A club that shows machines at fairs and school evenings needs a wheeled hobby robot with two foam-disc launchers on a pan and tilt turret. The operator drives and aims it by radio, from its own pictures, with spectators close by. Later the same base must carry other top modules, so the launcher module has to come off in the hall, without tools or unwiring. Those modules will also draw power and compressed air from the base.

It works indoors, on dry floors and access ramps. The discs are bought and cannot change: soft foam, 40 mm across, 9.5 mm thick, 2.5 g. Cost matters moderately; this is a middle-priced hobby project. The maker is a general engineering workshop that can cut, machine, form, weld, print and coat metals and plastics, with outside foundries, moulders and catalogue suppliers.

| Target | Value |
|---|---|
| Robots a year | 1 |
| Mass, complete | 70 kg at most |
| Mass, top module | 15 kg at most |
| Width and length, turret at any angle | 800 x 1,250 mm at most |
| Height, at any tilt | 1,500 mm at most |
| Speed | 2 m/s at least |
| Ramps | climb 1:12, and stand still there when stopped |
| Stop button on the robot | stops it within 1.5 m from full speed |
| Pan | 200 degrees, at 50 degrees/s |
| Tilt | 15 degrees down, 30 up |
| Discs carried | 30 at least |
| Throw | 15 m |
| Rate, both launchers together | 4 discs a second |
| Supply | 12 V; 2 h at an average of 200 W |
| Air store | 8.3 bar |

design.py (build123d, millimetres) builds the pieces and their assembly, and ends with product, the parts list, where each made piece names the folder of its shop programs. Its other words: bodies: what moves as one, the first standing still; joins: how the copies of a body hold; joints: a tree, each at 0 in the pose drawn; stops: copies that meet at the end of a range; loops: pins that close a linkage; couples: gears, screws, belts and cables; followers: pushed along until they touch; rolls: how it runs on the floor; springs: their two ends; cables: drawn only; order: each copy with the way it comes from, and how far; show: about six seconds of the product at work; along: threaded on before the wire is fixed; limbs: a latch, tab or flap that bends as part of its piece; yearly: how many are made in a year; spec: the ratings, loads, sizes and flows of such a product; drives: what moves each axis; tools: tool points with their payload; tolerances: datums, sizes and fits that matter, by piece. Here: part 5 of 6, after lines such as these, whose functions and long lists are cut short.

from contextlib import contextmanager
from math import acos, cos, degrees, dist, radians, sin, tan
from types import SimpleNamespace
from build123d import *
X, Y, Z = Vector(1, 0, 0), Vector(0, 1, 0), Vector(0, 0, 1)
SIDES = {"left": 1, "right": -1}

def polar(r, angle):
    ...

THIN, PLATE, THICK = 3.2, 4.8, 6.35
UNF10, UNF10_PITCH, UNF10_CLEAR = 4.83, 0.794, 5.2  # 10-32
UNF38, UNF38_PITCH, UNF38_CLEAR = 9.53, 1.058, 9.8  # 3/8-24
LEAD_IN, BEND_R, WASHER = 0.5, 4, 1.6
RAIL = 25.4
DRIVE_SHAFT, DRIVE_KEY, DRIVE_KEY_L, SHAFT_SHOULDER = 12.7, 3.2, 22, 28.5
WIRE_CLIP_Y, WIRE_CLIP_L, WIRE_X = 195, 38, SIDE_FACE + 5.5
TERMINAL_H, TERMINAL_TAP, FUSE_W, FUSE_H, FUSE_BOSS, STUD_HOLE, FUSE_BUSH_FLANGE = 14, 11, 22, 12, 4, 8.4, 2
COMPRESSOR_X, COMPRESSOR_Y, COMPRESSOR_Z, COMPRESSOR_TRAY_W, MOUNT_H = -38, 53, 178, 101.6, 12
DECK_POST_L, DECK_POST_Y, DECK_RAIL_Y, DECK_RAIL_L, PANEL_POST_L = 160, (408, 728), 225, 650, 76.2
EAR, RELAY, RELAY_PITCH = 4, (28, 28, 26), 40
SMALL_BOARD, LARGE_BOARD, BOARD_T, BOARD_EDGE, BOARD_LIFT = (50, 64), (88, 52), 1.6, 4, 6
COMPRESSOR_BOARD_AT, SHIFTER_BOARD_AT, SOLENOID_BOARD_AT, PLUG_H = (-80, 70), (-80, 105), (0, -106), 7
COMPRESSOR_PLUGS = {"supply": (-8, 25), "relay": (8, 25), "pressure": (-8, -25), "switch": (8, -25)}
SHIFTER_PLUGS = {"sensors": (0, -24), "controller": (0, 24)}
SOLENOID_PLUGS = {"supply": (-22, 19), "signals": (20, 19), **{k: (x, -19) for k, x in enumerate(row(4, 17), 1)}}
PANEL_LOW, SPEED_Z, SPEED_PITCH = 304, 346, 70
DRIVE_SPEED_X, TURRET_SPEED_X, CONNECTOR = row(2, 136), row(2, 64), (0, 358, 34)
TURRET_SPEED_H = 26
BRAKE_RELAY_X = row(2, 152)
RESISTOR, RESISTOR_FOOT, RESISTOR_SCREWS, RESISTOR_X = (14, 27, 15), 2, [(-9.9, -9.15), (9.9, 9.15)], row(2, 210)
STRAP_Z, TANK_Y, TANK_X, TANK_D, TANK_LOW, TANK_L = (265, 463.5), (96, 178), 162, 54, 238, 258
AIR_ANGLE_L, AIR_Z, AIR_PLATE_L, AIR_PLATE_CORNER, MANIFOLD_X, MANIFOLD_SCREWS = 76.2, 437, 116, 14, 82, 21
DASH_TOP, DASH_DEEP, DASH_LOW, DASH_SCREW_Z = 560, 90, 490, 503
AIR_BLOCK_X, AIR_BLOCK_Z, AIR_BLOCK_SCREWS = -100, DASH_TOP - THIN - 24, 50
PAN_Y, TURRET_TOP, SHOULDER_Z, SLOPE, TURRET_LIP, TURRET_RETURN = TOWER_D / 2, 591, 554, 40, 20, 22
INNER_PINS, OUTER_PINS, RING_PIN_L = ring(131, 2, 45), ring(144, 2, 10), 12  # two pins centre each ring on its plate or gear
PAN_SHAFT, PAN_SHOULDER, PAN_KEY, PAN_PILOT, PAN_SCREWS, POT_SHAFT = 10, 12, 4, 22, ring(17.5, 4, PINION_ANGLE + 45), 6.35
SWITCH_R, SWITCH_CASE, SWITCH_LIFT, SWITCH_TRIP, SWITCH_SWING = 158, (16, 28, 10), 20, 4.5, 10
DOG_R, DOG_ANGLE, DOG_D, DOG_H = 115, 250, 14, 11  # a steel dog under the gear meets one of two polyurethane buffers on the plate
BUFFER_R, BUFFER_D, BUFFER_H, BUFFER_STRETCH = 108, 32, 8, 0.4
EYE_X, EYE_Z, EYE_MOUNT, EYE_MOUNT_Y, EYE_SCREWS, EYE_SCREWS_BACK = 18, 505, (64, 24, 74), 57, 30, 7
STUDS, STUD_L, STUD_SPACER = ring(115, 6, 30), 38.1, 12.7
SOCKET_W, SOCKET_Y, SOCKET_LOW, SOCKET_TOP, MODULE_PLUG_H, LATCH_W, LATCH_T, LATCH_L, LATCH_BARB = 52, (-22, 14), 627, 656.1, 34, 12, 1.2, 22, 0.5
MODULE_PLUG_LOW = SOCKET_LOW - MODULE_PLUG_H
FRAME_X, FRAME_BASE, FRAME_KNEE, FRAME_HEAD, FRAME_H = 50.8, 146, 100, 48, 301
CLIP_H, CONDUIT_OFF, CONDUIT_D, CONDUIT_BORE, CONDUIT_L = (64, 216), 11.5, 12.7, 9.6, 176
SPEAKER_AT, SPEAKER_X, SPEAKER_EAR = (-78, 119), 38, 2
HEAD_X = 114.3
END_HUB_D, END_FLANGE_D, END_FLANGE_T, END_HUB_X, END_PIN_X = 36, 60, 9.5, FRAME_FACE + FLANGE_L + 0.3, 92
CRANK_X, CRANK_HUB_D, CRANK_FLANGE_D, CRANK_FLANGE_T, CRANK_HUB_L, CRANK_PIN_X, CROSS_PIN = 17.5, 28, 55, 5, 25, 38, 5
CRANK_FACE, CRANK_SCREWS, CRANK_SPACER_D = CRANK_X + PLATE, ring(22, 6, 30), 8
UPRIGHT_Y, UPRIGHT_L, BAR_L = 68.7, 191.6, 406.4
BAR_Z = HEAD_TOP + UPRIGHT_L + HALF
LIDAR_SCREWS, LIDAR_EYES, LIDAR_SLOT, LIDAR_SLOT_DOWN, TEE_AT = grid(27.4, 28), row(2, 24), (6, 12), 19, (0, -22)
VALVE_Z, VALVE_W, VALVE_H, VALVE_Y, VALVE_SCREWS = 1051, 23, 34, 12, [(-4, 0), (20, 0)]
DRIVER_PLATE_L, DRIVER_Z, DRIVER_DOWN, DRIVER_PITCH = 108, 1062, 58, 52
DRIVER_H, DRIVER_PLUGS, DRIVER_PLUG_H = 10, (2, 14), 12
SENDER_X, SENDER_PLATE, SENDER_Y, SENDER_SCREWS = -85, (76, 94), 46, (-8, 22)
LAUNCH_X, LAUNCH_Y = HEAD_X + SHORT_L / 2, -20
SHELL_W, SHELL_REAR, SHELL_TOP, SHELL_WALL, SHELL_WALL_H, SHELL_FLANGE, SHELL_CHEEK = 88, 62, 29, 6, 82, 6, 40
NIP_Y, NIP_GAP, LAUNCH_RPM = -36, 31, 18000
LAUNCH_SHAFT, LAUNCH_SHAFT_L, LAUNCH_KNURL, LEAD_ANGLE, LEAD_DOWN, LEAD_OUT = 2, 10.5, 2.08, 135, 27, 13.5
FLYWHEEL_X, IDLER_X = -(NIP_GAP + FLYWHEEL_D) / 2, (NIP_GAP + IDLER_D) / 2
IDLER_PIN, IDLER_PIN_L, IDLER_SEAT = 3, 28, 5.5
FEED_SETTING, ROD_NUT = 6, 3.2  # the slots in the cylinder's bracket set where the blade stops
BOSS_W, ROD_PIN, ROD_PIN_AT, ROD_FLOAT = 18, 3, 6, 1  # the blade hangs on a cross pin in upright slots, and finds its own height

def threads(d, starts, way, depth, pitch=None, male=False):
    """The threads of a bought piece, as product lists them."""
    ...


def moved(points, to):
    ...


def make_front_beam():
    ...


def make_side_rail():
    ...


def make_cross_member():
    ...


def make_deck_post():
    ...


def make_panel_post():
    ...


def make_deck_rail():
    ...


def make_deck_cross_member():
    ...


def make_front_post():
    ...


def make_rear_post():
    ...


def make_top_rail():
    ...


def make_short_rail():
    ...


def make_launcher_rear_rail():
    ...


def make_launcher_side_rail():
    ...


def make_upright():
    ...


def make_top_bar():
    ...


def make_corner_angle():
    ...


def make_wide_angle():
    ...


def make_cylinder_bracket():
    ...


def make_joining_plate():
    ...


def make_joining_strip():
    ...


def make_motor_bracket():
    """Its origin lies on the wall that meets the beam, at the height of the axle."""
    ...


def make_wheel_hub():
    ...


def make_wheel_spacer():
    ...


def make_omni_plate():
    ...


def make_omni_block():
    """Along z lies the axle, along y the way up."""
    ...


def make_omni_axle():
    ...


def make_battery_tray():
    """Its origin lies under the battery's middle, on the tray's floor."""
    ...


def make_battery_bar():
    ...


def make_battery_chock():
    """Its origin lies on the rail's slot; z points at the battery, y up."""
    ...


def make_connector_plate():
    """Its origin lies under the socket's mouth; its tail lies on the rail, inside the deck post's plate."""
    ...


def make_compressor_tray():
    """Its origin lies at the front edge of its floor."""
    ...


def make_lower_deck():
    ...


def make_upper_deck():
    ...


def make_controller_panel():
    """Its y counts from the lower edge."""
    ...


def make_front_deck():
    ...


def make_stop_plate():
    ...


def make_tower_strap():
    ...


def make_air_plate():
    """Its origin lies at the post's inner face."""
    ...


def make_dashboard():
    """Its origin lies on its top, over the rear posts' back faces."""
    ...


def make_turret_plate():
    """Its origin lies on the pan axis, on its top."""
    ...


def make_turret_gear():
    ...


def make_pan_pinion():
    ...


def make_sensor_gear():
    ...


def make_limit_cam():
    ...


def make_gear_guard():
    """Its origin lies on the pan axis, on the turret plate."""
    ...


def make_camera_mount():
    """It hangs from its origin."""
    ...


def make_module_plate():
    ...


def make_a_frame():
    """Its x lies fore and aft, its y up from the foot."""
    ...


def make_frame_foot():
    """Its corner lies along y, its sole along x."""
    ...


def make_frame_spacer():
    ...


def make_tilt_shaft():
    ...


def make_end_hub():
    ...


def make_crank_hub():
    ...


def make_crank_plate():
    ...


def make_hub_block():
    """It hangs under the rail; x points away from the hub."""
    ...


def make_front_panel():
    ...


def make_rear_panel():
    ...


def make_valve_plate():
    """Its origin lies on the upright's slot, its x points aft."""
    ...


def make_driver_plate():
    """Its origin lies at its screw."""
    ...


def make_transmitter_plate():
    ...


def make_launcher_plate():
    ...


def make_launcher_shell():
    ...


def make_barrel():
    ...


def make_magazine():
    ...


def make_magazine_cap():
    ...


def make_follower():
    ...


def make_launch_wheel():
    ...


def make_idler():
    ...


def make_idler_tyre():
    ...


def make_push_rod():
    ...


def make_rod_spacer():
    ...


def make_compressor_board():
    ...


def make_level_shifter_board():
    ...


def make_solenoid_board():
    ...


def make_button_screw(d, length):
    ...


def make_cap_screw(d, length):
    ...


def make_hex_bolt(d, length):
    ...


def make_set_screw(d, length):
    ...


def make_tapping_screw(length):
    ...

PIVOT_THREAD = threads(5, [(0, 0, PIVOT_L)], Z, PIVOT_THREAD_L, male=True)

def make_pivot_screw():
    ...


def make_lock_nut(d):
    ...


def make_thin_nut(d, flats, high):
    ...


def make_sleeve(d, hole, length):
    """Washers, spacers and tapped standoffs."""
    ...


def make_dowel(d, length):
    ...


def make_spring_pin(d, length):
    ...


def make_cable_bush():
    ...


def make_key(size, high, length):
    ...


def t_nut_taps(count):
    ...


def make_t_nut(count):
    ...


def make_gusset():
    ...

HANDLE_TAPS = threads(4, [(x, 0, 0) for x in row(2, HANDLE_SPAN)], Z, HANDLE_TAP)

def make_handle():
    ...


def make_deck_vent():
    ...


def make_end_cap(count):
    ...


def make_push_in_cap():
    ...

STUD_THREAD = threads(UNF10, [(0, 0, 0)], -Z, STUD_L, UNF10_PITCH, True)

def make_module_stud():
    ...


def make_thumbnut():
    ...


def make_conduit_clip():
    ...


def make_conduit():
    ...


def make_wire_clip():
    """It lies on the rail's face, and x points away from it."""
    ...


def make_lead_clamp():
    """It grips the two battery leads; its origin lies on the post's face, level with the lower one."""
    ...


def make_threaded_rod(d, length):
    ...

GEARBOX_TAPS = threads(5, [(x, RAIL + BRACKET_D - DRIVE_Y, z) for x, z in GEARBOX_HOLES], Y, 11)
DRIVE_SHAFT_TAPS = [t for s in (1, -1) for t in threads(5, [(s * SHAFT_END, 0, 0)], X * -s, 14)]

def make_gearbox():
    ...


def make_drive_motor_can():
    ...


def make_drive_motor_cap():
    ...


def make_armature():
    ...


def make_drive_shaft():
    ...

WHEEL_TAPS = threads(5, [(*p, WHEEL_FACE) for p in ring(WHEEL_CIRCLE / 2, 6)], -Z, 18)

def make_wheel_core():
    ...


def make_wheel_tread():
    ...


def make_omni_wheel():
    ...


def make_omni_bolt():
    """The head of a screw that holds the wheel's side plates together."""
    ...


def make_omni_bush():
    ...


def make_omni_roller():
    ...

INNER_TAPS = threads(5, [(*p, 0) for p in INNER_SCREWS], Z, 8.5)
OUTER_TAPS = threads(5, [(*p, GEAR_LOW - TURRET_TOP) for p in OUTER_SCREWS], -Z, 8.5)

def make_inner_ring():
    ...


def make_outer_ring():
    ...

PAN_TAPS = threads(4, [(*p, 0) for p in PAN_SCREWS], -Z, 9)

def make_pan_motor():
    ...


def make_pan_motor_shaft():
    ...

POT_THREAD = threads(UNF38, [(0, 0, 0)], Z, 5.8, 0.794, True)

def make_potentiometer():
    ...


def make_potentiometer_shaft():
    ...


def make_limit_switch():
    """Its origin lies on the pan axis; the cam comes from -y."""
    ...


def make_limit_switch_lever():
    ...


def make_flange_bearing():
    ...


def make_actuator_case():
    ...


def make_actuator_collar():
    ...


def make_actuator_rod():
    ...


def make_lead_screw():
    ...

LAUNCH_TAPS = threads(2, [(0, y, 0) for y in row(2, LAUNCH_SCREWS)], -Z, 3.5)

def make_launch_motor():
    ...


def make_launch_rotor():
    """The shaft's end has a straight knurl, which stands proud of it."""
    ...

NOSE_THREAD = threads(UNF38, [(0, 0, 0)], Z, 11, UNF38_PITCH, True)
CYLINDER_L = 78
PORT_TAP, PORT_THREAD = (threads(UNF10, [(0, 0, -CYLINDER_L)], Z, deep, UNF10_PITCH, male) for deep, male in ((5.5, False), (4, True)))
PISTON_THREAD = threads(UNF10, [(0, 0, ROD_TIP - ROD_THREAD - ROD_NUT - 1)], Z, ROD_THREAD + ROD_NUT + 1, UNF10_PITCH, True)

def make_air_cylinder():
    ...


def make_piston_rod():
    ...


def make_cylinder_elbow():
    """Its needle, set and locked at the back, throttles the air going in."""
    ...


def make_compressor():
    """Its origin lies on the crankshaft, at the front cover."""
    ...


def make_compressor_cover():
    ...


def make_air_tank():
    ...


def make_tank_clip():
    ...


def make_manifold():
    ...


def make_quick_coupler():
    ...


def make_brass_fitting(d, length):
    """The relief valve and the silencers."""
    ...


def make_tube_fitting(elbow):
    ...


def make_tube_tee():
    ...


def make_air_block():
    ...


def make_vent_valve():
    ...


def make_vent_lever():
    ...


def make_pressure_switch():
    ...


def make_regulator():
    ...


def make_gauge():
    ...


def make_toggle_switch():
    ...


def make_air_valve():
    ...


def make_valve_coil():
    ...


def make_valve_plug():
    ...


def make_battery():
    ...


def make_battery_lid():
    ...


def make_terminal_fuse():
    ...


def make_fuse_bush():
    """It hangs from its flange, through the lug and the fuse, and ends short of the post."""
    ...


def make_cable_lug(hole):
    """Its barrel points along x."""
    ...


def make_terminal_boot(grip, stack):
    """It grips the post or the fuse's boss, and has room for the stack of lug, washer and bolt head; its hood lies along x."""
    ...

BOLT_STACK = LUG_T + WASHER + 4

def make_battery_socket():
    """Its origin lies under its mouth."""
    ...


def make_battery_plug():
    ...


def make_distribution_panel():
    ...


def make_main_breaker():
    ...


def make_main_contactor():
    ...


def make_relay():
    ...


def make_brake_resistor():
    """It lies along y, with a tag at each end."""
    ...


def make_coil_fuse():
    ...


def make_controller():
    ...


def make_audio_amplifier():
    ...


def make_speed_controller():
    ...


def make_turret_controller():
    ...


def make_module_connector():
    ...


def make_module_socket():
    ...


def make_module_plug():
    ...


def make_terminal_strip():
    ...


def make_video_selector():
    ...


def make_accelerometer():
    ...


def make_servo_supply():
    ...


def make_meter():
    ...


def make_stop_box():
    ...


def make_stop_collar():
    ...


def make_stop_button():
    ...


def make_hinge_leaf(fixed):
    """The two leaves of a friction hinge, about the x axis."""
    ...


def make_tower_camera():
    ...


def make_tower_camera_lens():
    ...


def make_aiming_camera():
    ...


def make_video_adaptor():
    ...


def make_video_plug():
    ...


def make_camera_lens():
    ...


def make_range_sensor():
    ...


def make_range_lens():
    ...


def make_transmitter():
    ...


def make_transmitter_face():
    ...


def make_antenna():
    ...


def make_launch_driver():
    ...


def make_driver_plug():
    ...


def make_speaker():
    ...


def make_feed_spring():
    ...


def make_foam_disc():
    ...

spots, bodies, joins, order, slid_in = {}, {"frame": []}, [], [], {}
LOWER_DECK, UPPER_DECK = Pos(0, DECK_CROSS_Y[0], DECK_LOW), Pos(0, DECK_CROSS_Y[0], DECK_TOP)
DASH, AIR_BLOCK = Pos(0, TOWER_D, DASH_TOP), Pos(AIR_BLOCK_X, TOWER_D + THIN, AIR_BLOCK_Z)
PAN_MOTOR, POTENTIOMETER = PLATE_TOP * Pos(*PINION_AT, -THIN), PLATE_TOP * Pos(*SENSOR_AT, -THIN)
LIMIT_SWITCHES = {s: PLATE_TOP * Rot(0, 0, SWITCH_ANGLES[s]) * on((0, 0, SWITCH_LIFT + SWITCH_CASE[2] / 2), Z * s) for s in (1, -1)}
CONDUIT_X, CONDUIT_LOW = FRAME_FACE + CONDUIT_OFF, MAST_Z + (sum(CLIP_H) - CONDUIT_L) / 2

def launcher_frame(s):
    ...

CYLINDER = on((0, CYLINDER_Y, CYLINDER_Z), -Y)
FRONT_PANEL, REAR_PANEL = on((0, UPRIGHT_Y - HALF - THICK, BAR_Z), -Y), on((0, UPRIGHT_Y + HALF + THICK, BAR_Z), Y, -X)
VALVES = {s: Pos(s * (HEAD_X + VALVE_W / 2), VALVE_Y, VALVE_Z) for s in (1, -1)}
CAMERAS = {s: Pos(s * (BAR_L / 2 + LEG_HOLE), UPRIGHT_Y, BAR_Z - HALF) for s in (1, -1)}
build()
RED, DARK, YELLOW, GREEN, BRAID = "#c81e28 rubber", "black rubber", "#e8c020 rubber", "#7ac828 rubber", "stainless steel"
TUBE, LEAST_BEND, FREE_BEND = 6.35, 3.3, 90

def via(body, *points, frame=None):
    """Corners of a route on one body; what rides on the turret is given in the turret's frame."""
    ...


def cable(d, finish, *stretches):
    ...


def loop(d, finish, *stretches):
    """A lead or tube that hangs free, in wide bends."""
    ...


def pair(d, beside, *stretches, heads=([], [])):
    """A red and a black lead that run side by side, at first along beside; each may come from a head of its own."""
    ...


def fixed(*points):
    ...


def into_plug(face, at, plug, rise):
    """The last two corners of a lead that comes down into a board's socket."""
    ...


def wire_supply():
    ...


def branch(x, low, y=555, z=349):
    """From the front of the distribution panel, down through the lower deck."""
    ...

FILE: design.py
def wire_drives():
    under, relay = SPEED_Z - 29, RELAY[1] / 2
    resistor, tag, tag_y = RESISTOR_X[1], RESISTOR[1] / 2 + 10, DECK_RAIL_Y + RESISTOR[2] / 2
    for s, x, out in ((1, DRIVE_SPEED_X[1], -12), (-1, DRIVE_SPEED_X[0], -98)):
        pair(4.3, X, branch(out, 296), fixed((x - s * 15, 420, 284), (x - s * 15, 206, 284), (x - s * 15, 206, under)))
        cable(4.3, RED, fixed((s * 74, 206, under), (s * 74, 206, 290), (s * 69, 244, 290), (s * 69, 244, SPEED_Z - relay)))
        pair(4.3, Y, fixed((s * 84, 240, 268), (s * 84, 240, 248), (s * WIRE_X, 292, 215), (s * WIRE_X, 256, 165), (s * WIRE_X, 128, 165),
                         (s * 186, 88, 168), (s * 234, 84, 168), (s * 234, 84, 200), (s * 234, 108.6, 200)),
             heads=(fixed((s * 84, 244, SPEED_Z - relay), (s * 84, 244, 290)), fixed((s * 84, 206, under), (s * 84, 206, 308))))
        cable(3, RED, fixed((s * 82, 244, SPEED_Z + relay), (s * 82, 244, 382), (s * resistor, tag_y, 382), (s * resistor, tag_y, SPEED_Z + tag)))
        cable(3, DARK, fixed((s * resistor, tag_y, SPEED_Z - tag), (s * resistor, tag_y, 296), (s * 91, 206, 296), (s * 91, 206, under)))
    coil, back = BRAKE_RELAY_X[1], DECK_RAIL_Y + RELAY[2]
    cable(3, DARK, fixed((78, 593, 347), (78, 574, 347), (22, 540, 343), (22, 497, 343), (22, 497, 323), (22, 472, 323), (50, 436, 323), (50, 350, 323), (coil + 6, 290, SPEED_Z), (coil + 6, back, SPEED_Z)))
    cable(3, DARK, fixed((coil - 4, back, SPEED_Z), (coil - 4, back + 14, SPEED_Z), (-coil, back + 14, SPEED_Z), (-coil, back, SPEED_Z)))
    for x, out in zip(TURRET_SPEED_X, (-87, -24)):
        pair(3, X, branch(out, 306), fixed((x, 420, 293), (x, 240, 293), (x, 240, under)))
    motor = PAN_MOTOR.position - Z * 133
    pair(3, X, fixed((-14, 240, under), (-14, 240, 280), (-14, 170, 280), (-14, 170, 345), motor + Vector(0, 27, -55), motor - Z * 30, motor))
    for x, out in ((6, -18), (-6, -92)):
        pair(2.5, X, branch(out, 278, 565, 343), fixed((x, 420, 274), (x, 300, 296), (x, 206, 298), (x, 206, CONNECTOR[1] - 11)))

    plugs = {name: into_plug(LOWER_DECK, COMPRESSOR_BOARD_AT, at, 12) for name, at in COMPRESSOR_PLUGS.items()}
    cable(3, DARK, fixed((-108, 593, 352), (-108, 575, 352), (-108, 545, 364.4), *plugs["supply"]))
    cable(3, DARK, fixed((70, 490, 363.8), (70, 490, 376), (20, 515, 366), *plugs["relay"]))
    pair(3, X, fixed((2, 593, 352), (2, 570, 352), (78, 540, 352), (78, 504, 352)))
    pair(3, Y, fixed((56, 490, 352), (30, 490, 352), (30, 490, 262), (-38, 380, 240), (-38, 285, 222), (-38, 285, 178), (-38, 253, 178)))
    for name, x, y, z, hole in (("pressure", -150, 400, DASH_TOP - THIN, -34), ("switch", 160, 385.2, DASH_TOP - THIN - 12, -22)):
        start = [(-161, 413.2, 572), (-161, 432, 572), (-161, 432, 480)] if name == "pressure" else [(x, y, z), (x, y, 480)]
        side = 1 if x > 0 else -1
        cable(3, DARK, fixed(*start, (side * 160, 380, 420), (side * 160, 380, 316), (hole, 380, 316), (hole, 465 + 4 * side, 316), (hole, 465 + 4 * side, 364.4 + 4 * (side < 0)),
                             *into_plug(LOWER_DECK, COMPRESSOR_BOARD_AT, COMPRESSOR_PLUGS[name], 12 + 4 * (side < 0))))


def wire_controller():
    back = DECK_RAIL_Y + TURRET_SPEED_H
    for x, hole, end in ((-60, -5, [(-5, 472, 396), (-36, 505, 396), (-40, 567, 396), (-60, 567, 396), (-60, 583, 396)]), (-40, 5, [(5, 472, 396), (22, 500, 396), (22, 523, 396)])):
        slack = [(3 * hole, 510, 372), (3 * hole, 448, 372), (2 * hole, 448, 348), (hole, 474, 348)]  # a loop that lets the deck open
        way = fixed((x, 593, 354), (x, 575, 354), *slack), via("deck", (hole, 472, 378), *end)
        pair(2.5, X, *way) if hole < 0 else cable(3.6, DARK, *way)
    cable(3, DARK, via("deck", (28, 577, 398), (28, 600, 398), (45, 625, 398), (45, 650, 398)))
    cable(3, DARK, via("deck", (-18, 562, 402), (-32, 562, 402), (-48, 549, 415.2), *into_plug(UPPER_DECK, SHIFTER_BOARD_AT, SHIFTER_PLUGS["controller"], 12)))
    cable(3, DARK, fixed(*(POTENTIOMETER.position + Vector(0, y, z) for y, z in ((15, -10), (30, -10), (50, -68))), (-60, 300, 445), (-56, 440, 445)),
          via("deck", (-80, 470, 420), *into_plug(UPPER_DECK, SHIFTER_BOARD_AT, SHIFTER_PLUGS["sensors"], 14)))
    cable(3, DARK, fixed((EYE_X, 30, EYE_Z), (EYE_X, 30, 490), (30, 120, 440), (30, 440, 440)), via("deck", (28, 480, 406), (28, 523, 406)))
    cable(3, DARK, fixed((48, back, 360), (48, 290, 360), (6, 325, 372), (6, 325, 440), (-6, 380, 432), (-6, 440, 432)), via("deck", (-6, 480, 404), (-6, 523, 404)))
    cable(2, DARK, fixed((-20, back, 360), (-20, 278, 360), (20, 278, 360), (20, back, 360)))
    for s in (1, -1):
        cable(2, DARK, fixed((s * 54, 232, SPEED_Z - 29), (s * 54, 232, 298), (s * 64, 204, 298), (s * 64, 204, SPEED_Z - 29)))
        switch = [(LIMIT_SWITCHES[s] * Pos(SWITCH_R + SWITCH_CASE[0] + r, -17, 0)).position for r in (5, 17)]
        cable(2, DARK, fixed(*switch, (s * 186, 292, 600), (s * 150, 292, 548), (s * 5, 318, 470), (s * 5, 318, 372), (-32 + s * 18, 290, 335), (-32 + s * 18, back, 335)))


def to_module_plug(x, y):
    return via("turret", (x, y, MODULE_PLUG_LOW - 25), (x, y, MODULE_PLUG_LOW))


def wire_turret():
    plugs = HEAD_X + RAIL + THICK + DRIVER_H + DRIVER_PLUG_H
    bend, (lower, upper) = plugs + 10, (DRIVER_Z - DRIVER_DOWN + z for z in DRIVER_PLUGS)
    for side, s in SIDES.items():
        x, top, drivers = s * CONDUIT_X, CONDUIT_LOW + CONDUIT_L, s * (HEAD_X + RAIL + THICK + 7.3)
        pair(2.5, Y, fixed((s * 14, 206, CONNECTOR[1] + 11), (s * 14, 206, 430), (s * 21, PAN_Y, 470)), to_module_plug(s * 21, -4))
        pair(2.5, Y, via("turret", (s * SOCKET_W / 2, 0, 634), (s * 85, 0, 634), (s * 85, 0, 668), (x + s * 2.1, 0, 696), (x + s * 2.1, 0, top + 16), (s * 92, 40, top + 16)),
             via("head", (s * 100, 108, 925), (s * 100, 112, 992), (drivers, 112, 992), (drivers, UPRIGHT_Y + 8, 992)))
        cable(5.5, DARK, via("deck", (12 + s * 3.5, 523, 407), (12 + s * 3.5, 480, 407)), fixed((12 + s * 3.5, 440, 446), (12 + s * 3.5, 260, 446), (s * 7, PAN_Y + 12, 470)), to_module_plug(s * 12, 5))
        cable(5.5, DARK, via("turret", (s * SOCKET_W / 2, 0, 641), (s * 78.5, 0, 641), (s * 78.5, 0, 668), (x - s * 2, 0, 692), (x - s * 2, 0, top + 22), (x - s * 2, 62, top + 26)),
              via("head", (s * 50, 112, 985), (s * 50, 128, 1010), (-22 + s * 8, 128, 1088), (-22 + s * 8, 101.8, 1088)))
        lead = moved([polar(r, LEAD_ANGLE) for r in (LEAD_OUT, 26)], (FLYWHEEL_X, NIP_Y))
        motor = [(launcher_frame(s) * Pos(p)).position for p in (*((*p, SHELL_TOP - LEAD_DOWN) for p in lead), (-56, 10, 10), (-56, 66, 10), (s * (bend - LAUNCH_X), UPRIGHT_Y - LAUNCH_Y, 10))]
        pair(1.8, Z, via("head", *motor, (s * bend, UPRIGHT_Y, lower), (s * plugs, UPRIGHT_Y, lower)))
        cable(2, DARK, via("head", (s * plugs, UPRIGHT_Y, upper), (s * (plugs + 7), UPRIGHT_Y, upper), (s * (plugs + 7), 100, upper), (s * 70, 108, 1075), (-22 + s * 3, 112, 1094), (-22 + s * 3, 101.8, 1094)))
        loop(2.5, RED, via("head", (s * 165.8, -12, VALVE_Z), (s * 165.8, 20, VALVE_Z), (s * 186, 60, 1104), (s * 140, 110, 1104), (s * 90, 116, 1040),
                            *into_plug(REAR_PANEL, SOLENOID_BOARD_AT, SOLENOID_PLUGS[1 if s > 0 else 4], 12)))
        camera = CAMERAS[s].position
        loop(3, YELLOW, via("head", camera + Vector(-s * 56, 39, -14), camera + Vector(-s * 76, 39, -14), (s * 95, 118, 1112), (42 + s * 20, 118, 1104), (42 + s * 20, 103.8, 1104)))
        loop(3, DARK, via("head", camera + Vector(-s * 6, 30, -30), camera + Vector(-s * 6, 44, -30), (s * 160, 126, 1062), (s * 80, 126, 1122), (-22 + s * 5, 126, 1104), (-22 + s * 5, 101.8, 1104)))
    loop(3, YELLOW, via("head", (14, 96, 1124.3), (8, 96, 1194), (-14, 98, 1194), (-20, 116, 1140), (-50, 175, 1140), (SENDER_X, 175, 1190), (SENDER_X, 150.7, 1190)))
    cable(3, DARK, via("head", (-26, 96, 1120.3), (-26, 96, 1134), (-70, 168, 1150), (SENDER_X + 14, 168, 1180), (SENDER_X + 14, 150.7, 1180)))
    loop(2, YELLOW, via("head", (-15, 97, 1120.3), (-15, 97, 1140), (30, 101, 1140), (30, 101, 1182), (44, 101, 1182), (44, 101, 1124.3)))
    cable(2, DARK, via("head", (-33, 92, 1105), (-58, 92, 1105)))
    for name, x in (("supply", -14), ("signals", -30)):
        cable(2.5, DARK, via("head", (x, 101.8, 1114), (x, 132, 1114), *into_plug(REAR_PANEL, SOLENOID_BOARD_AT, SOLENOID_PLUGS[name], 29.6)))
    cable(2, DARK, via("head", (0, 46, 1054.3), (0, 46, 1044), (0, 63, 1044), (-96, 63, 1044), (-96, 99, 1044), (-48, 99, 1095), (-33, 99, 1095)))
    cable(5, DARK, fixed((TURRET_SPEED_X[1] + 12, 240, SPEED_Z - 29), (TURRET_SPEED_X[1] + 12, 240, 276), (28, 160, 276), (28, 160, 420), (8, PAN_Y - 20, 470)), to_module_plug(9, -15))
    cable(5, DARK, via("turret", (20, -16, SOCKET_TOP), (20, -16, 666), (44, -16, 696)), via("actuator", (44, 18, 696), (20, 18, 696)))
    cable(4, DARK, via("deck", (70, 650, 398), (70, 520, 398), (40, 480, 404)), fixed((40, 440, 440), (40, 260, 440), (-2, PAN_Y - 12, 456)), to_module_plug(-1, -12))
    cable(4, DARK, via("turret", (-4, -17, SOCKET_TOP), (-4, -17, 672), (0, -112, 690), (0, -132, 760), (0, -106, 817), (0, -78, 817), (0, -78, 794.3)))


def pipe_air():
    top, low, port = TANK_LOW + TANK_L + 12, TANK_LOW - 12, AIR_BLOCK_Z - 13
    front, rear = TANK_Y
    loop(8, BRAID, fixed((COMPRESSOR_X, 175, 267), (COMPRESSOR_X, 204, 267), (52, 204, 258), (MANIFOLD_X, 45.8, 122), (MANIFOLD_X, 45.8, 275)))
    loop(TUBE, GREEN, fixed((MANIFOLD_X, 71.8, 459), (MANIFOLD_X, front, 459), (112, front, 536), (TANK_X, front, 536), (TANK_X, front, top)))
    for s in (1, -1):
        cable(TUBE, GREEN, fixed((s * TANK_X, front, low), (s * TANK_X, front, low - 22), (s * TANK_X, rear, low - 22), (s * TANK_X, rear, low)))
    loop(TUBE, GREEN, fixed((TANK_X, rear, top), (TANK_X, rear, 540), (112, 215, 540), (112, 250, 402), (-112, 250, 402), (-112, 215, 540), (-TANK_X, rear, 540), (-TANK_X, rear, top)))
    inlet, switch, vent, gauge = ((AIR_BLOCK_X + x, AIR_BLOCK.position.Y + 10) for x in (11.5, -34.5, -11.5, 34.5))
    cable(TUBE, GREEN, fixed((-TANK_X, front, top), (-TANK_X, front, 556), (-90, 150, 556), (inlet[0], 300, 470), (*inlet, 470), (*inlet, port)))
    cable(TUBE, GREEN, fixed((*switch, port), (*switch, 496), (-161, 376.2, 496), (-161, 376.2, DASH_TOP - 16)))
    cable(TUBE, GREEN, fixed((*vent, port), (*vent, STRAP_Z[1]), (vent[0], 297, STRAP_Z[1]), (-148.65, 297, STRAP_Z[1])))
    cable(TUBE, GREEN, fixed((*gauge, port), (*gauge, 496), (40, gauge[1], 496), (40, 385.2, 496), (40, 385.2, DASH_TOP - 34)))
    cable(TUBE, GREEN, fixed((AIR_BLOCK_X, gauge[1] + 13, AIR_BLOCK_Z), (AIR_BLOCK_X, 392.2, AIR_BLOCK_Z), (-67, 392.2, AIR_BLOCK_Z)))
    cable(TUBE, GREEN, fixed((-39, 392.2, AIR_BLOCK_Z - 16), (-39, 392.2, 480), (105, 385.2, 480), (105, 385.2, DASH_TOP - 34)))
    tee = BAR_Z + TEE_AT[1] - 10
    loop(TUBE, GREEN, fixed((-11, 392.2, AIR_BLOCK_Z), (11, 392.2, AIR_BLOCK_Z), (11, 362, 456), (-34, 330, 456), (-34, PAN_Y - 14, 456)), to_module_plug(-14, -14))
    loop(TUBE, GREEN, via("turret", (-19, -16, SOCKET_TOP), (-19, -16, 668), (-28, -13, 700), (-28, -8, 790), (-6, -27, 858), (2, -38, 905)), via("head", (2, -38, 958), (0, 20, 998), (0, 74.4, 998), (0, 74.4, tee - 18)))
    for s in (1, -1):
        valve, elbow = VALVES[s].position, (launcher_frame(s) * CYLINDER * Pos(0, 20, -CYLINDER_L - 8)).position
        loop(TUBE, GREEN, via("head", (s * 18, 74.4, tee), (s * 85, 74.4, tee), valve + Vector(0, 24, 61), valve + Vector(0, 24, 35)))
        loop(TUBE, GREEN, via("head", valve + Vector(s * 16, 12, -29), valve + Vector(s * 52, 12, -29), elbow + Z * 56, elbow))


wire_supply()
wire_drives()
wire_controller()
wire_turret()
pipe_air()


def copies(name, piece):
    return [place * piece for place in spots[name]]


if __name__ == "__main__":
    assembly = Compound(children=[
        *copies("Front beam", make_front_beam()),  # Front beam
        *copies("Side rail", make_side_rail()),  # Side rail
        *copies("Cross member", make_cross_member()),  # Cross member
        *copies("Deck post", make_deck_post()),  # Deck post
        *copies("Panel post", make_panel_post()),  # Panel post
        *copies("Deck rail", make_deck_rail()),  # Deck rail
        *copies("Deck cross member", make_deck_cross_member()),  # Deck cross member
        *copies("Front post", make_front_post()),  # Front post
        *copies("Rear post", make_rear_post()),  # Rear post
        *copies("Top rail", make_top_rail()),  # Top rail
        *copies("Short rail", make_short_rail()),  # Short rail
        *copies("Launcher rear rail", make_launcher_rear_rail()),  # Launcher rear rail
        *copies("Launcher side rail", make_launcher_side_rail()),  # Launcher side rail
        *copies("Upright", make_upright()),  # Upright
        *copies("Top bar", make_top_bar()),  # Top bar
        *copies("Corner angle", make_corner_angle()),  # Corner angle
        *copies("Wide angle", make_wide_angle()),  # Wide angle
        *copies("Cylinder bracket", make_cylinder_bracket()),  # Cylinder bracket
        *copies("Gusset", make_gusset()),  # Gusset
        *copies("Joining plate", make_joining_plate()),  # Joining plate
        *copies("Joining strip", make_joining_strip()),  # Joining strip
        *copies("Motor bracket", make_motor_bracket()),  # Motor bracket
        *copies("Wheel hub", make_wheel_hub()),  # Wheel hub
        *copies("Wheel spacer", make_wheel_spacer()),  # Wheel spacer
        *copies("Omni plate", make_omni_plate()),  # Omni plate
        *copies("Tower strap", make_tower_strap()),  # Tower strap
        *copies("Air plate", make_air_plate()),  # Air plate
        *copies("Stop plate", make_stop_plate()),  # Stop plate
        *copies("Module plate", make_module_plate()),  # Module plate
        *copies("A-frame", make_a_frame()),  # A-frame
        *copies("Frame spacer", make_frame_spacer()),  # Frame spacer
        *copies("End hub", make_end_hub()),  # End hub
        *copies("Crank hub", make_crank_hub()),  # Crank hub
        *copies("Crank plate", make_crank_plate()),  # Crank plate
        *copies("Hub block", make_hub_block()),  # Hub block
        *copies("Valve plate", make_valve_plate()),  # Valve plate
        *copies("Transmitter plate", make_transmitter_plate()),  # Transmitter plate
        *copies("Rod spacer", make_rod_spacer()),  # Rod spacer
        *copies("Turret gear", make_turret_gear()),  # Turret gear
        *copies("Pan pinion", make_pan_pinion()),  # Pan pinion
        *copies("Sensor gear", make_sensor_gear()),  # Sensor gear
        *copies("Battery tray", make_battery_tray()),  # Battery tray
        *copies("Compressor tray", make_compressor_tray()),  # Compressor tray
        *copies("Dashboard", make_dashboard()),  # Dashboard
        *copies("Turret plate", make_turret_plate()),  # Turret plate
        *copies("Frame foot", make_frame_foot()),  # Frame foot
        *copies("Battery bar", make_battery_bar()),  # Battery bar
        *copies("Battery chock", make_battery_chock()),  # Battery chock
        *copies("Connector plate", make_connector_plate()),  # Connector plate
        *copies("Omni axle", make_omni_axle()),  # Omni axle
        *copies("Tilt shaft", make_tilt_shaft()),  # Tilt shaft
        *copies("Omni block", make_omni_block()),  # Omni block
        *copies("Lower deck", make_lower_deck()),  # Lower deck
        *copies("Upper deck", make_upper_deck()),  # Upper deck
        *copies("Front deck", make_front_deck()),  # Front deck
        *copies("Controller panel", make_controller_panel()),  # Controller panel
        *copies("Front panel", make_front_panel()),  # Front panel
        *copies("Rear panel", make_rear_panel()),  # Rear panel
        *copies("Driver plate", make_driver_plate()),  # Driver plate
        *copies("Limit cam", make_limit_cam()),  # Limit cam
        *copies("Launch wheel", make_launch_wheel()),  # Launch wheel
        *copies("Idler", make_idler()),  # Idler
        *copies("Idler tyre", make_idler_tyre()),  # Idler tyre
        *copies("Launcher plate", make_launcher_plate()),  # Launcher plate
        *copies("Camera mount", make_camera_mount()),  # Camera mount
        *copies("Gear guard", make_gear_guard()),  # Gear guard
        *copies("Launcher shell", make_launcher_shell()),  # Launcher shell
        *copies("Barrel", make_barrel()),  # Barrel
        *copies("Magazine", make_magazine()),  # Magazine
        *copies("Magazine cap", make_magazine_cap()),  # Magazine cap
        *copies("Follower", make_follower()),  # Follower
        *copies("Push rod", make_push_rod()),  # Push rod
        *copies("Handle", make_handle()),  # Handle
        *copies("Deck vent", make_deck_vent()),  # Deck vent
        *copies("Compressor board", make_compressor_board()),  # Compressor board
        *copies("Level shifter board", make_level_shifter_board()),  # Level shifter board
        *copies("Solenoid board", make_solenoid_board()),  # Solenoid board
        *copies("T-nut", make_t_nut(1)),  # T-nut
        *copies("Double T-nut", make_t_nut(2)),  # Double T-nut
        *copies("Triple T-nut", make_t_nut(3)),  # Triple T-nut
        *copies("End cap", make_end_cap(1)),  # End cap
        *copies("Double end cap", make_end_cap(2)),  # Double end cap
        *copies("Push-in cap", make_push_in_cap()),  # Push-in cap
        *copies("Panel washer", make_sleeve(18, 6.4, WASHER)),  # Panel washer
        *copies("Axle washer", make_sleeve(20, 5.3, WASHER)),  # Axle washer
        *copies("Wheel key", make_key(DRIVE_KEY, DRIVE_KEY, DRIVE_KEY_L)),  # Wheel key
        *copies("Pinion key", make_key(PAN_KEY, PAN_KEY, 16)),  # Pinion key
        *copies("Crank pin", make_spring_pin(CROSS_PIN, CRANK_HUB_D)),  # Crank pin
        *copies("End pin", make_spring_pin(CROSS_PIN, END_HUB_D)),  # End pin
        *copies("Rod pin", make_spring_pin(ROD_PIN, BOSS_W)),  # Rod pin
        *copies("Ring pin", make_spring_pin(CROSS_PIN, RING_PIN_L)),  # Ring pin
        *copies("Pan dog", make_sleeve(DOG_D, 8, DOG_H)),  # Pan dog
        *copies("Buffer post", make_sleeve(DOG_D, 8, BUFFER_H)),  # Buffer post
        *copies("Pan buffer", make_sleeve(BUFFER_D, DOG_D - BUFFER_STRETCH, BUFFER_H)),  # Pan buffer
        *copies("Rod nut", make_thin_nut(UNF10, 9.5, ROD_NUT)),  # Rod nut
        *copies("Cable bush", make_cable_bush()),  # Cable bush
        *copies("Plus boot", make_terminal_boot(FUSE_BOSS, BOLT_STACK + FUSE_BUSH_FLANGE)),  # Plus boot
        *copies("Minus boot", make_terminal_boot(TERMINAL_H, BOLT_STACK)),  # Minus boot
        *copies("Plus lug", make_cable_lug(STUD_HOLE)),  # Plus lug
        *copies("Minus lug", make_cable_lug(6.4)),  # Minus lug
        *copies("Fuse bush", make_fuse_bush()),  # Fuse bush
        *copies("Lead clamp", make_lead_clamp()),  # Lead clamp
        *copies("Coil fuse", make_coil_fuse()),  # Coil fuse
        *copies("Pivot screw", make_pivot_screw()),  # Pivot screw
        *copies("Module stud", make_module_stud()),  # Module stud
        *copies("Stud spacer", make_sleeve(8, UNF10, STUD_SPACER)),  # Stud spacer
        *copies("Thumbnut", make_thumbnut()),  # Thumbnut
        *copies("Board spacer", make_sleeve(6, 3.2, BOARD_LIFT)),  # Board spacer
        *copies("Switch spacer", make_sleeve(6, 3.2, SWITCH_LIFT)),  # Switch spacer
        *copies("Speaker spacer", make_sleeve(8, 4.3, FRAME_X - SPEAKER_X - SPEAKER_EAR)),  # Speaker spacer
        *copies("Pivot spacer", make_sleeve(12, 6.5, 8)),  # Pivot spacer
        *copies("Speaker standoff", make_sleeve(7, 4, 2 * SPEAKER_X)),  # Speaker standoff
        *copies("Crank spacer", make_sleeve(CRANK_SPACER_D, 4, 2 * CRANK_X)),  # Crank spacer
        *copies("Panel standoff", make_sleeve(10, 6, RAIL)),  # Panel standoff
        *copies("Deck rest", make_sleeve(10, 6, 2 * RAIL - THICK)),  # Deck rest
        *copies("Cable post", make_sleeve(12, 4, RAIL)),  # Cable post
        *copies("Compressor mount", make_sleeve(16, 5.3, MOUNT_H)),  # Compressor mount
        *copies("Potentiometer nut", make_thin_nut(UNF38, 12.7, 2.4)),  # Potentiometer nut
        *copies("Cylinder nut", make_thin_nut(UNF38, 14, 5)),  # Cylinder nut
        *copies("Regulator nut", make_thin_nut(20, 26, 4)),  # Regulator nut
        *copies("Switch nut", make_thin_nut(6, 9, 2)),  # Switch nut
        *copies("Gauge nut", make_thin_nut(40, 46, 5)),  # Gauge nut
        *copies("Conduit clip", make_conduit_clip()),  # Conduit clip
        *copies("Conduit", make_conduit()),  # Conduit
        *copies("Wire clip", make_wire_clip()),  # Wire clip
        *copies("Hinge base", make_hinge_leaf(True)),  # Hinge base
        *copies("Hinge leaf", make_hinge_leaf(False)),  # Hinge leaf
        *copies("Gearbox", make_gearbox()),  # Gearbox
        *copies("Drive motor can", make_drive_motor_can()),  # Drive motor can
        *copies("Drive motor cap", make_drive_motor_cap()),  # Drive motor cap
        *copies("Armature", make_armature()),  # Armature
        *copies("Drive shaft", make_drive_shaft()),  # Drive shaft
        *copies("Wheel core", make_wheel_core()),  # Wheel core
        *copies("Wheel tread", make_wheel_tread()),  # Wheel tread
        *copies("Omni wheel", make_omni_wheel()),  # Omni wheel
        *copies("Omni roller", make_omni_roller()),  # Omni roller
        *copies("Omni bolt", make_omni_bolt()),  # Omni bolt
        *copies("Omni bush", make_omni_bush()),  # Omni bush
        *copies("Turntable inner ring", make_inner_ring()),  # Turntable inner ring
        *copies("Turntable outer ring", make_outer_ring()),  # Turntable outer ring
        *copies("Pan motor", make_pan_motor()),  # Pan motor
        *copies("Pan motor shaft", make_pan_motor_shaft()),  # Pan motor shaft
        *copies("Potentiometer", make_potentiometer()),  # Potentiometer
        *copies("Potentiometer shaft", make_potentiometer_shaft()),  # Potentiometer shaft
        *copies("Limit switch", make_limit_switch()),  # Limit switch
        *copies("Limit switch lever", make_limit_switch_lever()),  # Limit switch lever
        *copies("Flange bearing", make_flange_bearing()),  # Flange bearing
        *copies("Actuator case", make_actuator_case()),  # Actuator case
        *copies("Actuator collar", make_actuator_collar()),  # Actuator collar
        *copies("Actuator rod", make_actuator_rod()),  # Actuator rod
        *copies("Lead screw", make_lead_screw()),  # Lead screw
        *copies("Launch motor", make_launch_motor()),  # Launch motor

        *copies("Launch motor rotor", make_launch_rotor()),  # Launch motor rotor
        *copies("Air cylinder", make_air_cylinder()),  # Air cylinder
        *copies("Cylinder elbow", make_cylinder_elbow()),  # Cylinder elbow
        *copies("Piston rod", make_piston_rod()),  # Piston rod
        *copies("Compressor", make_compressor()),  # Compressor
        *copies("Compressor cover", make_compressor_cover()),  # Compressor cover
        *copies("Air tank", make_air_tank()),  # Air tank
        *copies("Tank clip", make_tank_clip()),  # Tank clip
        *copies("Manifold", make_manifold()),  # Manifold
        *copies("Quick coupler", make_quick_coupler()),  # Quick coupler
        *copies("Relief valve", make_brass_fitting(10, 22)),  # Relief valve
        *copies("Silencer", make_brass_fitting(11, 24)),  # Silencer
        *copies("Straight fitting", make_tube_fitting(False)),  # Straight fitting
        *copies("Elbow fitting", make_tube_fitting(True)),  # Elbow fitting
        *copies("Tube tee", make_tube_tee()),  # Tube tee
        *copies("Air block", make_air_block()),  # Air block
        *copies("Vent valve", make_vent_valve()),  # Vent valve
        *copies("Vent lever", make_vent_lever()),  # Vent lever
        *copies("Pressure switch", make_pressure_switch()),  # Pressure switch
        *copies("Regulator", make_regulator()),  # Regulator
        *copies("Pressure gauge", make_gauge()),  # Pressure gauge
        *copies("Compressor switch", make_toggle_switch()),  # Compressor switch
        *copies("Air valve", make_air_valve()),  # Air valve
        *copies("Valve coil", make_valve_coil()),  # Valve coil
        *copies("Valve plug", make_valve_plug()),  # Valve plug
        *copies("Battery", make_battery()),  # Battery
        *copies("Battery lid", make_battery_lid()),  # Battery lid
        *copies("Battery plug", make_battery_plug()),  # Battery plug
        *copies("Battery socket", make_battery_socket()),  # Battery socket
        *copies("Terminal fuse", make_terminal_fuse()),  # Terminal fuse
        *copies("Distribution panel", make_distribution_panel()),  # Distribution panel
        *copies("Main breaker", make_main_breaker()),  # Main breaker
        *copies("Main contactor", make_main_contactor()),  # Main contactor
        *copies("Compressor relay", make_relay()),  # Compressor relay
        *copies("Brake relay", make_relay()),  # Brake relay
        *copies("Brake resistor", make_brake_resistor()),  # Brake resistor
        *copies("Controller", make_controller()),  # Controller
        *copies("Audio amplifier", make_audio_amplifier()),  # Audio amplifier
        *copies("Speed controller", make_speed_controller()),  # Speed controller
        *copies("Turret controller", make_turret_controller()),  # Turret controller
        *copies("Module connector", make_module_connector()),  # Module connector
        *copies("Module socket", make_module_socket()),  # Module socket
        *copies("Module plug", make_module_plug()),  # Module plug
        *copies("Terminal strip", make_terminal_strip()),  # Terminal strip
        *copies("Video adaptor", make_video_adaptor()),  # Video adaptor
        *copies("Video plug", make_video_plug()),  # Video plug
        *copies("Video selector", make_video_selector()),  # Video selector
        *copies("Accelerometer", make_accelerometer()),  # Accelerometer
        *copies("Servo supply", make_servo_supply()),  # Servo supply
        *copies("Panel meter", make_meter()),  # Panel meter
        *copies("Stop box", make_stop_box()),  # Stop box
        *copies("Stop collar", make_stop_collar()),  # Stop collar
        *copies("Stop button", make_stop_button()),  # Stop button
        *copies("Tower camera", make_tower_camera()),  # Tower camera
        *copies("Tower camera lens", make_tower_camera_lens()),  # Tower camera lens
        *copies("Aiming camera", make_aiming_camera()),  # Aiming camera
        *copies("Camera lens", make_camera_lens()),  # Camera lens
        *copies("Range sensor", make_range_sensor()),  # Range sensor
        *copies("Range sensor lens", make_range_lens()),  # Range sensor lens
        *copies("Transmitter", make_transmitter()),  # Transmitter
        *copies("Transmitter face", make_transmitter_face()),  # Transmitter face
        *copies("Antenna", make_antenna()),  # Antenna
        *copies("Launch motor driver", make_launch_driver()),  # Launch motor driver
        *copies("Driver plug", make_driver_plug()),  # Driver plug
        *copies("Speaker", make_speaker()),  # Speaker
        *copies("Feed spring", make_feed_spring()),  # Feed spring
        *copies("Foam disc", make_foam_disc()),  # Foam disc
        *copies("Lock nut M4", make_lock_nut(4)),  # Lock nut M4
        *copies("Lock nut M5", make_lock_nut(5)),  # Lock nut M5
        *copies("Lock nut M6", make_lock_nut(6)),  # Lock nut M6
        *copies("Lock nut M10", make_lock_nut(10)),  # Lock nut M10
        *copies("Tapping screw 13", make_tapping_screw(13)),  # Tapping screw 13
        *copies("Tapping screw 16", make_tapping_screw(16)),  # Tapping screw 16
        *copies("Battery rod", make_threaded_rod(6, 196)),  # Battery rod
        *copies("Washer M6", make_sleeve(12, 6.4, WASHER)),  # Washer M6
        *copies("Washer M10", make_sleeve(20, 10.5, 2)),  # Washer M10
        *copies("Axle screw, thread lock", make_button_screw(5, 12)),  # Axle screw, thread lock
        *copies("Gearbox bolt, thread lock", make_cap_screw(5, 12)),  # Gearbox bolt, thread lock
        *copies("Turntable screw, thread lock", make_button_screw(5, 10)),  # Turntable screw, thread lock
        *copies("Buffer screw, thread lock", make_button_screw(8, 10)),  # Buffer screw, thread lock
        *copies("Dog screw, thread lock", make_button_screw(8, 16)),  # Dog screw, thread lock
        *copies("Launch motor screw, thread lock", make_cap_screw(2, 5)),  # Launch motor screw, thread lock
        *copies("Pinion set screw, thread lock", make_set_screw(4, 6)),  # Pinion set screw, thread lock
        *copies("Sensor set screw, thread lock", make_set_screw(3, 5)),  # Sensor set screw, thread lock
        *copies("Idler pin", make_dowel(IDLER_PIN, IDLER_PIN_L)),  # Idler pin
        *copies("Button screw M3x10", make_button_screw(3, 10)),  # Button screw M3x10
        *copies("Button screw M3x14", make_button_screw(3, 14)),  # Button screw M3x14
        *copies("Button screw M4x10", make_button_screw(4, 10)),  # Button screw M4x10
        *copies("Button screw M4x12", make_button_screw(4, 12)),  # Button screw M4x12
        *copies("Button screw M4x14", make_button_screw(4, 14)),  # Button screw M4x14
        *copies("Button screw M4x16", make_button_screw(4, 16)),  # Button screw M4x16
        *copies("Button screw M4x30", make_button_screw(4, 30)),  # Button screw M4x30
        *copies("Button screw M5x10", make_button_screw(5, 10)),  # Button screw M5x10
        *copies("Button screw M5x14", make_button_screw(5, 14)),  # Button screw M5x14
        *copies("Button screw M6x10", make_button_screw(6, 10)),  # Button screw M6x10
        *copies("Button screw M6x12", make_button_screw(6, 12)),  # Button screw M6x12
        *copies("Button screw M6x14", make_button_screw(6, 14)),  # Button screw M6x14
        *copies("Button screw M6x16", make_button_screw(6, 16)),  # Button screw M6x16
        *copies("Button screw M6x20", make_button_screw(6, 20)),  # Button screw M6x20
        *copies("Button screw M6x25", make_button_screw(6, 25)),  # Button screw M6x25
        *copies("Button screw M6x30", make_button_screw(6, 30)),  # Button screw M6x30
        *copies("Button screw M6x40", make_button_screw(6, 40)),  # Button screw M6x40
        *copies("Cap screw M3x8", make_cap_screw(3, 8)),  # Cap screw M3x8
        *copies("Cap screw M3x20", make_cap_screw(3, 20)),  # Cap screw M3x20
        *copies("Cap screw M3x35", make_cap_screw(3, 35)),  # Cap screw M3x35
        *copies("Cap screw M4x10", make_cap_screw(4, 10)),  # Cap screw M4x10
        *copies("Cap screw M4x20", make_cap_screw(4, 20)),  # Cap screw M4x20
        *copies("Cap screw M4x35", make_cap_screw(4, 35)),  # Cap screw M4x35
        *copies("Cap screw M5x25", make_cap_screw(5, 25)),  # Cap screw M5x25
        *copies("Cap screw M6x10", make_cap_screw(6, 10)),  # Cap screw M6x10
        *copies("Cap screw M6x16", make_cap_screw(6, 16)),  # Cap screw M6x16
        *copies("Cap screw M6x20", make_cap_screw(6, 20)),  # Cap screw M6x20
        *copies("Hex bolt M5x20", make_hex_bolt(5, 20)),  # Hex bolt M5x20
        *copies("Hex bolt M6x12", make_hex_bolt(6, 12)),  # Hex bolt M6x12
        *copies("Hex bolt M6x30", make_hex_bolt(6, 30)),  # Hex bolt M6x30
    ])

RAIL_ALLOY, ALLOY, SHEET_ALLOY = "aluminium 6063-T6", "aluminium 6061-T6", "aluminium 5052-H32"
ANODISED, STEEL, STAINLESS, BLACK, ORANGE = "aluminium", "zinc steel", "stainless steel", "black plastic", "#ff4512 plastic"
GEARMOTOR = "NPC-2212 brushed motor with worm gearbox 18:1, 12 V 285 rpm 179 W"
DRIVE_WHEEL, OMNI_WHEEL = "traction wheel 152 mm with moulded tread", "dual omni wheel 152 mm"
TURNTABLE = "turntable ball bearing 300 mm, 150 kg, with two dowel holes in each ring"
PAN_GEARMOTOR, POT = "brushed motor with planetary gearbox 71:1, 12 V 75 rpm 40 W, with suppression capacitors", "ten-turn potentiometer 10 k"
LINEAR_ACTUATOR = "linear actuator with lead screw and end switches, 12 V 36 W, 500 N, 50.8 stroke"
TOY_MOTOR = f"brushed motor size 280, 12 V {LAUNCH_RPM} rpm 9 W, with knurled 2 mm shaft, thermal cut-out and suppression capacitors"
MOTOR_DRIVER = "brushed motor driver module 12 V 5 A with current limit"
AIR_CYLINDER, AIR_PUMP = "single-acting air cylinder, 11.1 bore, 38.1 stroke, spring return, with end bumpers", "air compressor 12 V 120 W, 8.3 bar, with check valve and thermal cut-out"
SOLENOID_VALVE, LEAD_BATTERY = "3/2 solenoid valve 12 V 3 W, 1/8 NPT", "sealed lead-acid battery 12 V 50 Ah, 197 x 165 x 170"
END_SWITCH, STOP_STATION, VIDEO_SENDER = "V-size microswitch 5 A with hinged roller lever", "emergency stop button in its box, 10 A", "video transmitter 2.4 GHz, 12 V 3 W"
BATTERY_CONNECTOR = "keyed quick-release battery connector pair 175 A, halves 80 x 55 x 25, with spring detent"
MODULE_WAYS = "keyed modular connector: six poles of 10 A, twenty of 3 A, one air port for 1/4 tube"
STANDARDS = {"Button screw": "ISO7380", "Cap screw": "ISO4762", "Hex bolt": "ISO4017"}


def made(material, finish, *names):
    return {n: {"folder": n.lower().replace(" ", "_").replace("-", "_"), "material": material, "finish": finish} for n in names}


def bought(what, finish, material, grams, listed=None):
    return {"bought": what, "finish": finish, "material": material, "grams": grams, **({"threads": listed} if listed else {})}


def through(d, length):
    return threads(d, [(0, 0, 0)], Z, length)


pieces = {
    **made(RAIL_ALLOY, ANODISED, "Front beam", "Side rail", "Cross member", "Deck post", "Panel post", "Deck rail", "Deck cross member", "Front post", "Rear post",
           "Top rail", "Short rail", "Launcher rear rail", "Launcher side rail", "Upright", "Top bar"),
    **made(ALLOY, "aluminium", "Corner angle", "Wide angle", "Cylinder bracket", "Joining plate", "Joining strip", "Motor bracket", "Wheel hub",
           "Wheel spacer", "Omni plate", "Tower strap", "Air plate", "Stop plate", "Module plate", "A-frame", "Frame spacer", "End hub", "Crank hub", "Crank plate",
           "Hub block", "Valve plate", "Transmitter plate", "Rod spacer", "Battery chock", "Connector plate"),
    **made("aluminium 7075-T6", "aluminium", "Turret gear", "Sensor gear"),
    **made("alloy steel 42CrMo4", STEEL, "Pan pinion"),
    **made(SHEET_ALLOY, "aluminium", "Battery tray", "Compressor tray", "Dashboard", "Turret plate", "Frame foot"),
    **made(ALLOY, "black paint", "Battery bar"),
    **made("stainless steel 303", STAINLESS, "Omni axle", "Tilt shaft"),
    **made("HDPE", "white plastic", "Omni block"),
    **made("ABS", BLACK, "Lower deck", "Upper deck", "Front deck", "Controller panel", "Front panel", "Rear panel", "Driver plate"),
    **made("acetal (POM)", BLACK, "Limit cam"),
    **made("acetal (POM)", "white plastic", "Idler", "Launch wheel"),
    **made("rubber NR", "white rubber", "Idler tyre"),
    **made("PC", "clear", "Launcher plate"),
    **made("PA12", "white plastic", "Camera mount"),
    **made("PA12", BLACK, "Launcher shell", "Gear guard"),
    **made("PA12", ORANGE, "Barrel", "Magazine", "Magazine cap", "Follower", "Push rod"),
    **made("FR4", "green plastic", "Compressor board", "Level shifter board", "Solenoid board"),
    "T-nut": bought("slide-in T-nut M6 with spring ball, 10 series", "blackened steel", "steel", 4, t_nut_taps(1)),
    "Double T-nut": bought("double slide-in T-nut M6 with spring ball, 10 series", "blackened steel", "steel", 10, t_nut_taps(2)),
    "Triple T-nut": bought("triple slide-in T-nut M6 with spring ball, 10 series", "blackened steel", "steel", 16, t_nut_taps(3)),
    "Gusset": bought("four-hole gusseted inside corner bracket 50.8 x 22.2, 10 series", "aluminium", "aluminium", 38),
    "Handle": bought("round pull handle with ferrules, 8 x 38, 76 between its M4 holes", STAINLESS, "stainless steel", 58, HANDLE_TAPS),
    "Deck vent": bought("snap-in vent plug for a 34 hole", BLACK, "PA6", 3),
    "End cap": bought("rail end cap 1010", BLACK, "ABS", 2),
    "Double end cap": bought("rail end cap 1020", BLACK, "ABS", 4),
    "Push-in cap": bought("rail end cap 1010 with barbed stem", BLACK, "ABS", 2),
    "Panel washer": bought("large washer ISO 7093 M6", STAINLESS, "stainless steel", 2.8),
    "Axle washer": bought("fender washer M5 x 20", STEEL, "steel", 4),
    "Wheel key": bought("parallel key 3.2 x 3.2 x 22", STEEL, "steel", 2),
    "Pinion key": bought("parallel key 4 x 4 x 16", STEEL, "steel", 2),
    "Crank pin": bought("slotted spring pin ISO 8752 5 x 28", "blackened steel", "spring steel", 3),
    "End pin": bought("slotted spring pin ISO 8752 5 x 36", "blackened steel", "spring steel", 3.5),
    "Rod pin": bought("slotted spring pin ISO 8752 3 x 18", "blackened steel", "spring steel", 0.6),
    "Ring pin": bought("slotted spring pin ISO 8752 5 x 12", "blackened steel", "spring steel", 1.2),
    "Pan dog": bought("threaded steel spacer M8, 14 x 11", STEEL, "steel", 9, through(8, DOG_H)),
    "Buffer post": bought("threaded steel spacer M8, 14 x 8", STEEL, "steel", 7, through(8, BUFFER_H)),
    "Pan buffer": bought("polyurethane buffer ring 32 x 13.6 x 8, 90 Shore A", "black rubber", "TPU", 6),
    "Rod nut": bought("jam nut 10-32", STEEL, "steel", 1.3, threads(UNF10, [(0, 0, 0)], Z, ROD_NUT)),
    "Cable bush": bought("rubber cable grommet for a 6.6 hole", "black rubber", "rubber", 1),
    "Plus boot": bought("battery terminal boot, red", "#c81e28 rubber", "rubber", 6),
    "Minus boot": bought("battery terminal boot, black", "black rubber", "rubber", 6),
    "Plus lug": bought("crimp ring lug 16 mm2, M8, tinned", "tin", "copper", 8),
    "Minus lug": bought("crimp ring lug 16 mm2, M6, tinned", "tin", "copper", 8),
    "Fuse bush": bought("insulating shoulder bush M6 for a terminal fuse", BLACK, "PPS-GF40", 1),
    "Lead clamp": bought("double cable clamp for 7 mm leads", BLACK, "PA6", 8),
    "Coil fuse": bought("blade fuse 2 A in its holder", BLACK, "PA6", 12),
    "Pivot screw": bought("shoulder screw 6.35 x 44.45, M5", STAINLESS, "stainless steel", 15, PIVOT_THREAD),
    "Module stud": bought("machine screw 10-32 x 1 1/2", STEEL, "steel", 5, STUD_THREAD),
    "Stud spacer": bought("threaded standoff 10-32 x 1/2", "aluminium", "aluminium", 1, threads(UNF10, [(0, 0, 0)], Z, STUD_SPACER, UNF10_PITCH)),
    "Thumbnut": bought("knurled thumb nut 10-32", "brass", "brass", 4, threads(UNF10, [(0, 0, 0)], Z, 9.3, UNF10_PITCH)),
    "Board spacer": bought("nylon spacer M3 x 6", "white plastic", "PA6", 0.2),
    "Switch spacer": bought("aluminium spacer M3 x 20", "aluminium", "aluminium", 1),
    "Speaker spacer": bought("aluminium spacer M4 x 10.8", "aluminium", "aluminium", 1),
    "Pivot spacer": bought("nylon spacer 1/4 x 8", "white plastic", "PA6", 1),
    "Speaker standoff": bought("threaded nylon standoff M4 x 76", "white plastic", "PA6", 3, through(4, 2 * SPEAKER_X)),
    "Crank spacer": bought("threaded standoff M4 x 35", "aluminium", "aluminium", 4, through(4, 2 * CRANK_X)),
    "Panel standoff": bought("threaded standoff M6 x 25.4", "aluminium", "aluminium", 4, through(6, RAIL)),
    "Deck rest": bought("threaded standoff M6 x 44.5", "aluminium", "aluminium", 7, through(6, 2 * RAIL - THICK)),
    "Cable post": bought("threaded nylon standoff M4 x 25.4", "white plastic", "PA6", 3, through(4, RAIL)),
    "Compressor mount": bought("vibration mount bush 16 x 12", "black rubber", "rubber", 3),
    "Potentiometer nut": bought("panel nut 3/8-32", STEEL, "steel", 1, threads(UNF38, [(0, 0, 0)], Z, 2.4, 0.794)),
    "Cylinder nut": bought("jam nut 3/8-24", STEEL, "steel", 4, threads(UNF38, [(0, 0, 0)], Z, 5, UNF38_PITCH)),
    "Regulator nut": bought("panel nut M20 x 1.5", BLACK, "PA6", 2, threads(20, [(0, 0, 0)], Z, 4, 1.5)),
    "Switch nut": bought("panel nut M6 x 0.75", STEEL, "steel", 0.6, threads(6, [(0, 0, 0)], Z, 2, 0.75)),
    "Gauge nut": bought("panel nut M40 x 1.5", BLACK, "PA6", 4, threads(40, [(0, 0, 0)], Z, 5, 1.5)),
    "Conduit clip": bought("screw-down conduit clip 12 mm", "grey plastic", "PA6", 6),
    "Conduit": bought("corrugated conduit 12.7 mm", BLACK, "PA6", 9),
    "Wire clip": bought("push-in wire clip for slotted rail", BLACK, "PA6", 4),
    "Hinge base": bought("friction torque hinge 2 N m", BLACK, "zinc", 22),
    "Hinge leaf": bought("friction torque hinge 2 N m", BLACK, "zinc", 22),
    "Gearbox": bought(GEARMOTOR, "cast aluminium", "aluminium", 520, GEARBOX_TAPS),
    "Drive motor can": bought(GEARMOTOR, "black paint", "steel", 700),
    "Drive motor cap": bought(GEARMOTOR, "cast aluminium", "aluminium", 110),
    "Armature": bought(GEARMOTOR, "copper", "steel", 640),
    "Drive shaft": bought(GEARMOTOR, "steel", "steel", 340, DRIVE_SHAFT_TAPS),
    "Wheel core": bought(DRIVE_WHEEL, BLACK, "PC", 150, WHEEL_TAPS),
    "Wheel tread": bought(DRIVE_WHEEL, "#ebe6d2 rubber", "TPU", 110),
    "Omni wheel": bought(OMNI_WHEEL, BLACK, "PC", 420),
    "Omni roller": bought(OMNI_WHEEL, "#d4d4d0 rubber", "TPU", 12),
    "Omni bolt": bought(OMNI_WHEEL, STEEL, "steel", 1),
    "Omni bush": bought("flanged oil-filled bronze bush 12.7 x 16 x 15", "bronze", "sintered bronze", 10),
    "Turntable inner ring": bought(TURNTABLE, "aluminium", "aluminium", 330, INNER_TAPS),
    "Turntable outer ring": bought(TURNTABLE, "aluminium", "aluminium", 300, OUTER_TAPS),
    "Pan motor": bought(PAN_GEARMOTOR, STEEL, "steel", 830, PAN_TAPS),
    "Pan motor shaft": bought(PAN_GEARMOTOR, "steel", "steel", 60),
    "Potentiometer": bought(POT, "blue plastic", "PA6", 18, POT_THREAD),
    "Potentiometer shaft": bought(POT, "steel", "steel", 8),
    "Limit switch": bought(END_SWITCH, BLACK, "PA6", 9),
    "Limit switch lever": bought(END_SWITCH, STAINLESS, "stainless steel", 1),
    "Flange bearing": bought("two-bolt flange bearing with self-aligning bronze bush, 16 mm bore", "aluminium", "bronze", 75),
    "Actuator case": bought(LINEAR_ACTUATOR, "aluminium", "aluminium", 760),
    "Actuator collar": bought(LINEAR_ACTUATOR, BLACK, "PA6", 6),
    "Actuator rod": bought(LINEAR_ACTUATOR, "aluminium", "aluminium", 70),
    "Lead screw": bought(LINEAR_ACTUATOR, "steel", "steel", 120),
    "Launch motor": bought(TOY_MOTOR, STEEL, "steel", 28, LAUNCH_TAPS),
    "Launch motor rotor": bought(TOY_MOTOR, "steel", "steel", 14),
    "Air cylinder": bought(AIR_CYLINDER, "stainless steel", "stainless steel", 38, NOSE_THREAD + PORT_TAP),
    "Cylinder elbow": bought("one-way flow control elbow with locked needle, 1/4 tube, 10-32, set to 250 mm/s", BLACK, "PBT", 9, PORT_THREAD),
    "Piston rod": bought(AIR_CYLINDER, "stainless steel", "stainless steel", 15, PISTON_THREAD),
    "Compressor": bought(AIR_PUMP, "aluminium", "aluminium", 2350),
    "Compressor cover": bought(AIR_PUMP, "grey plastic", "ABS", 30),
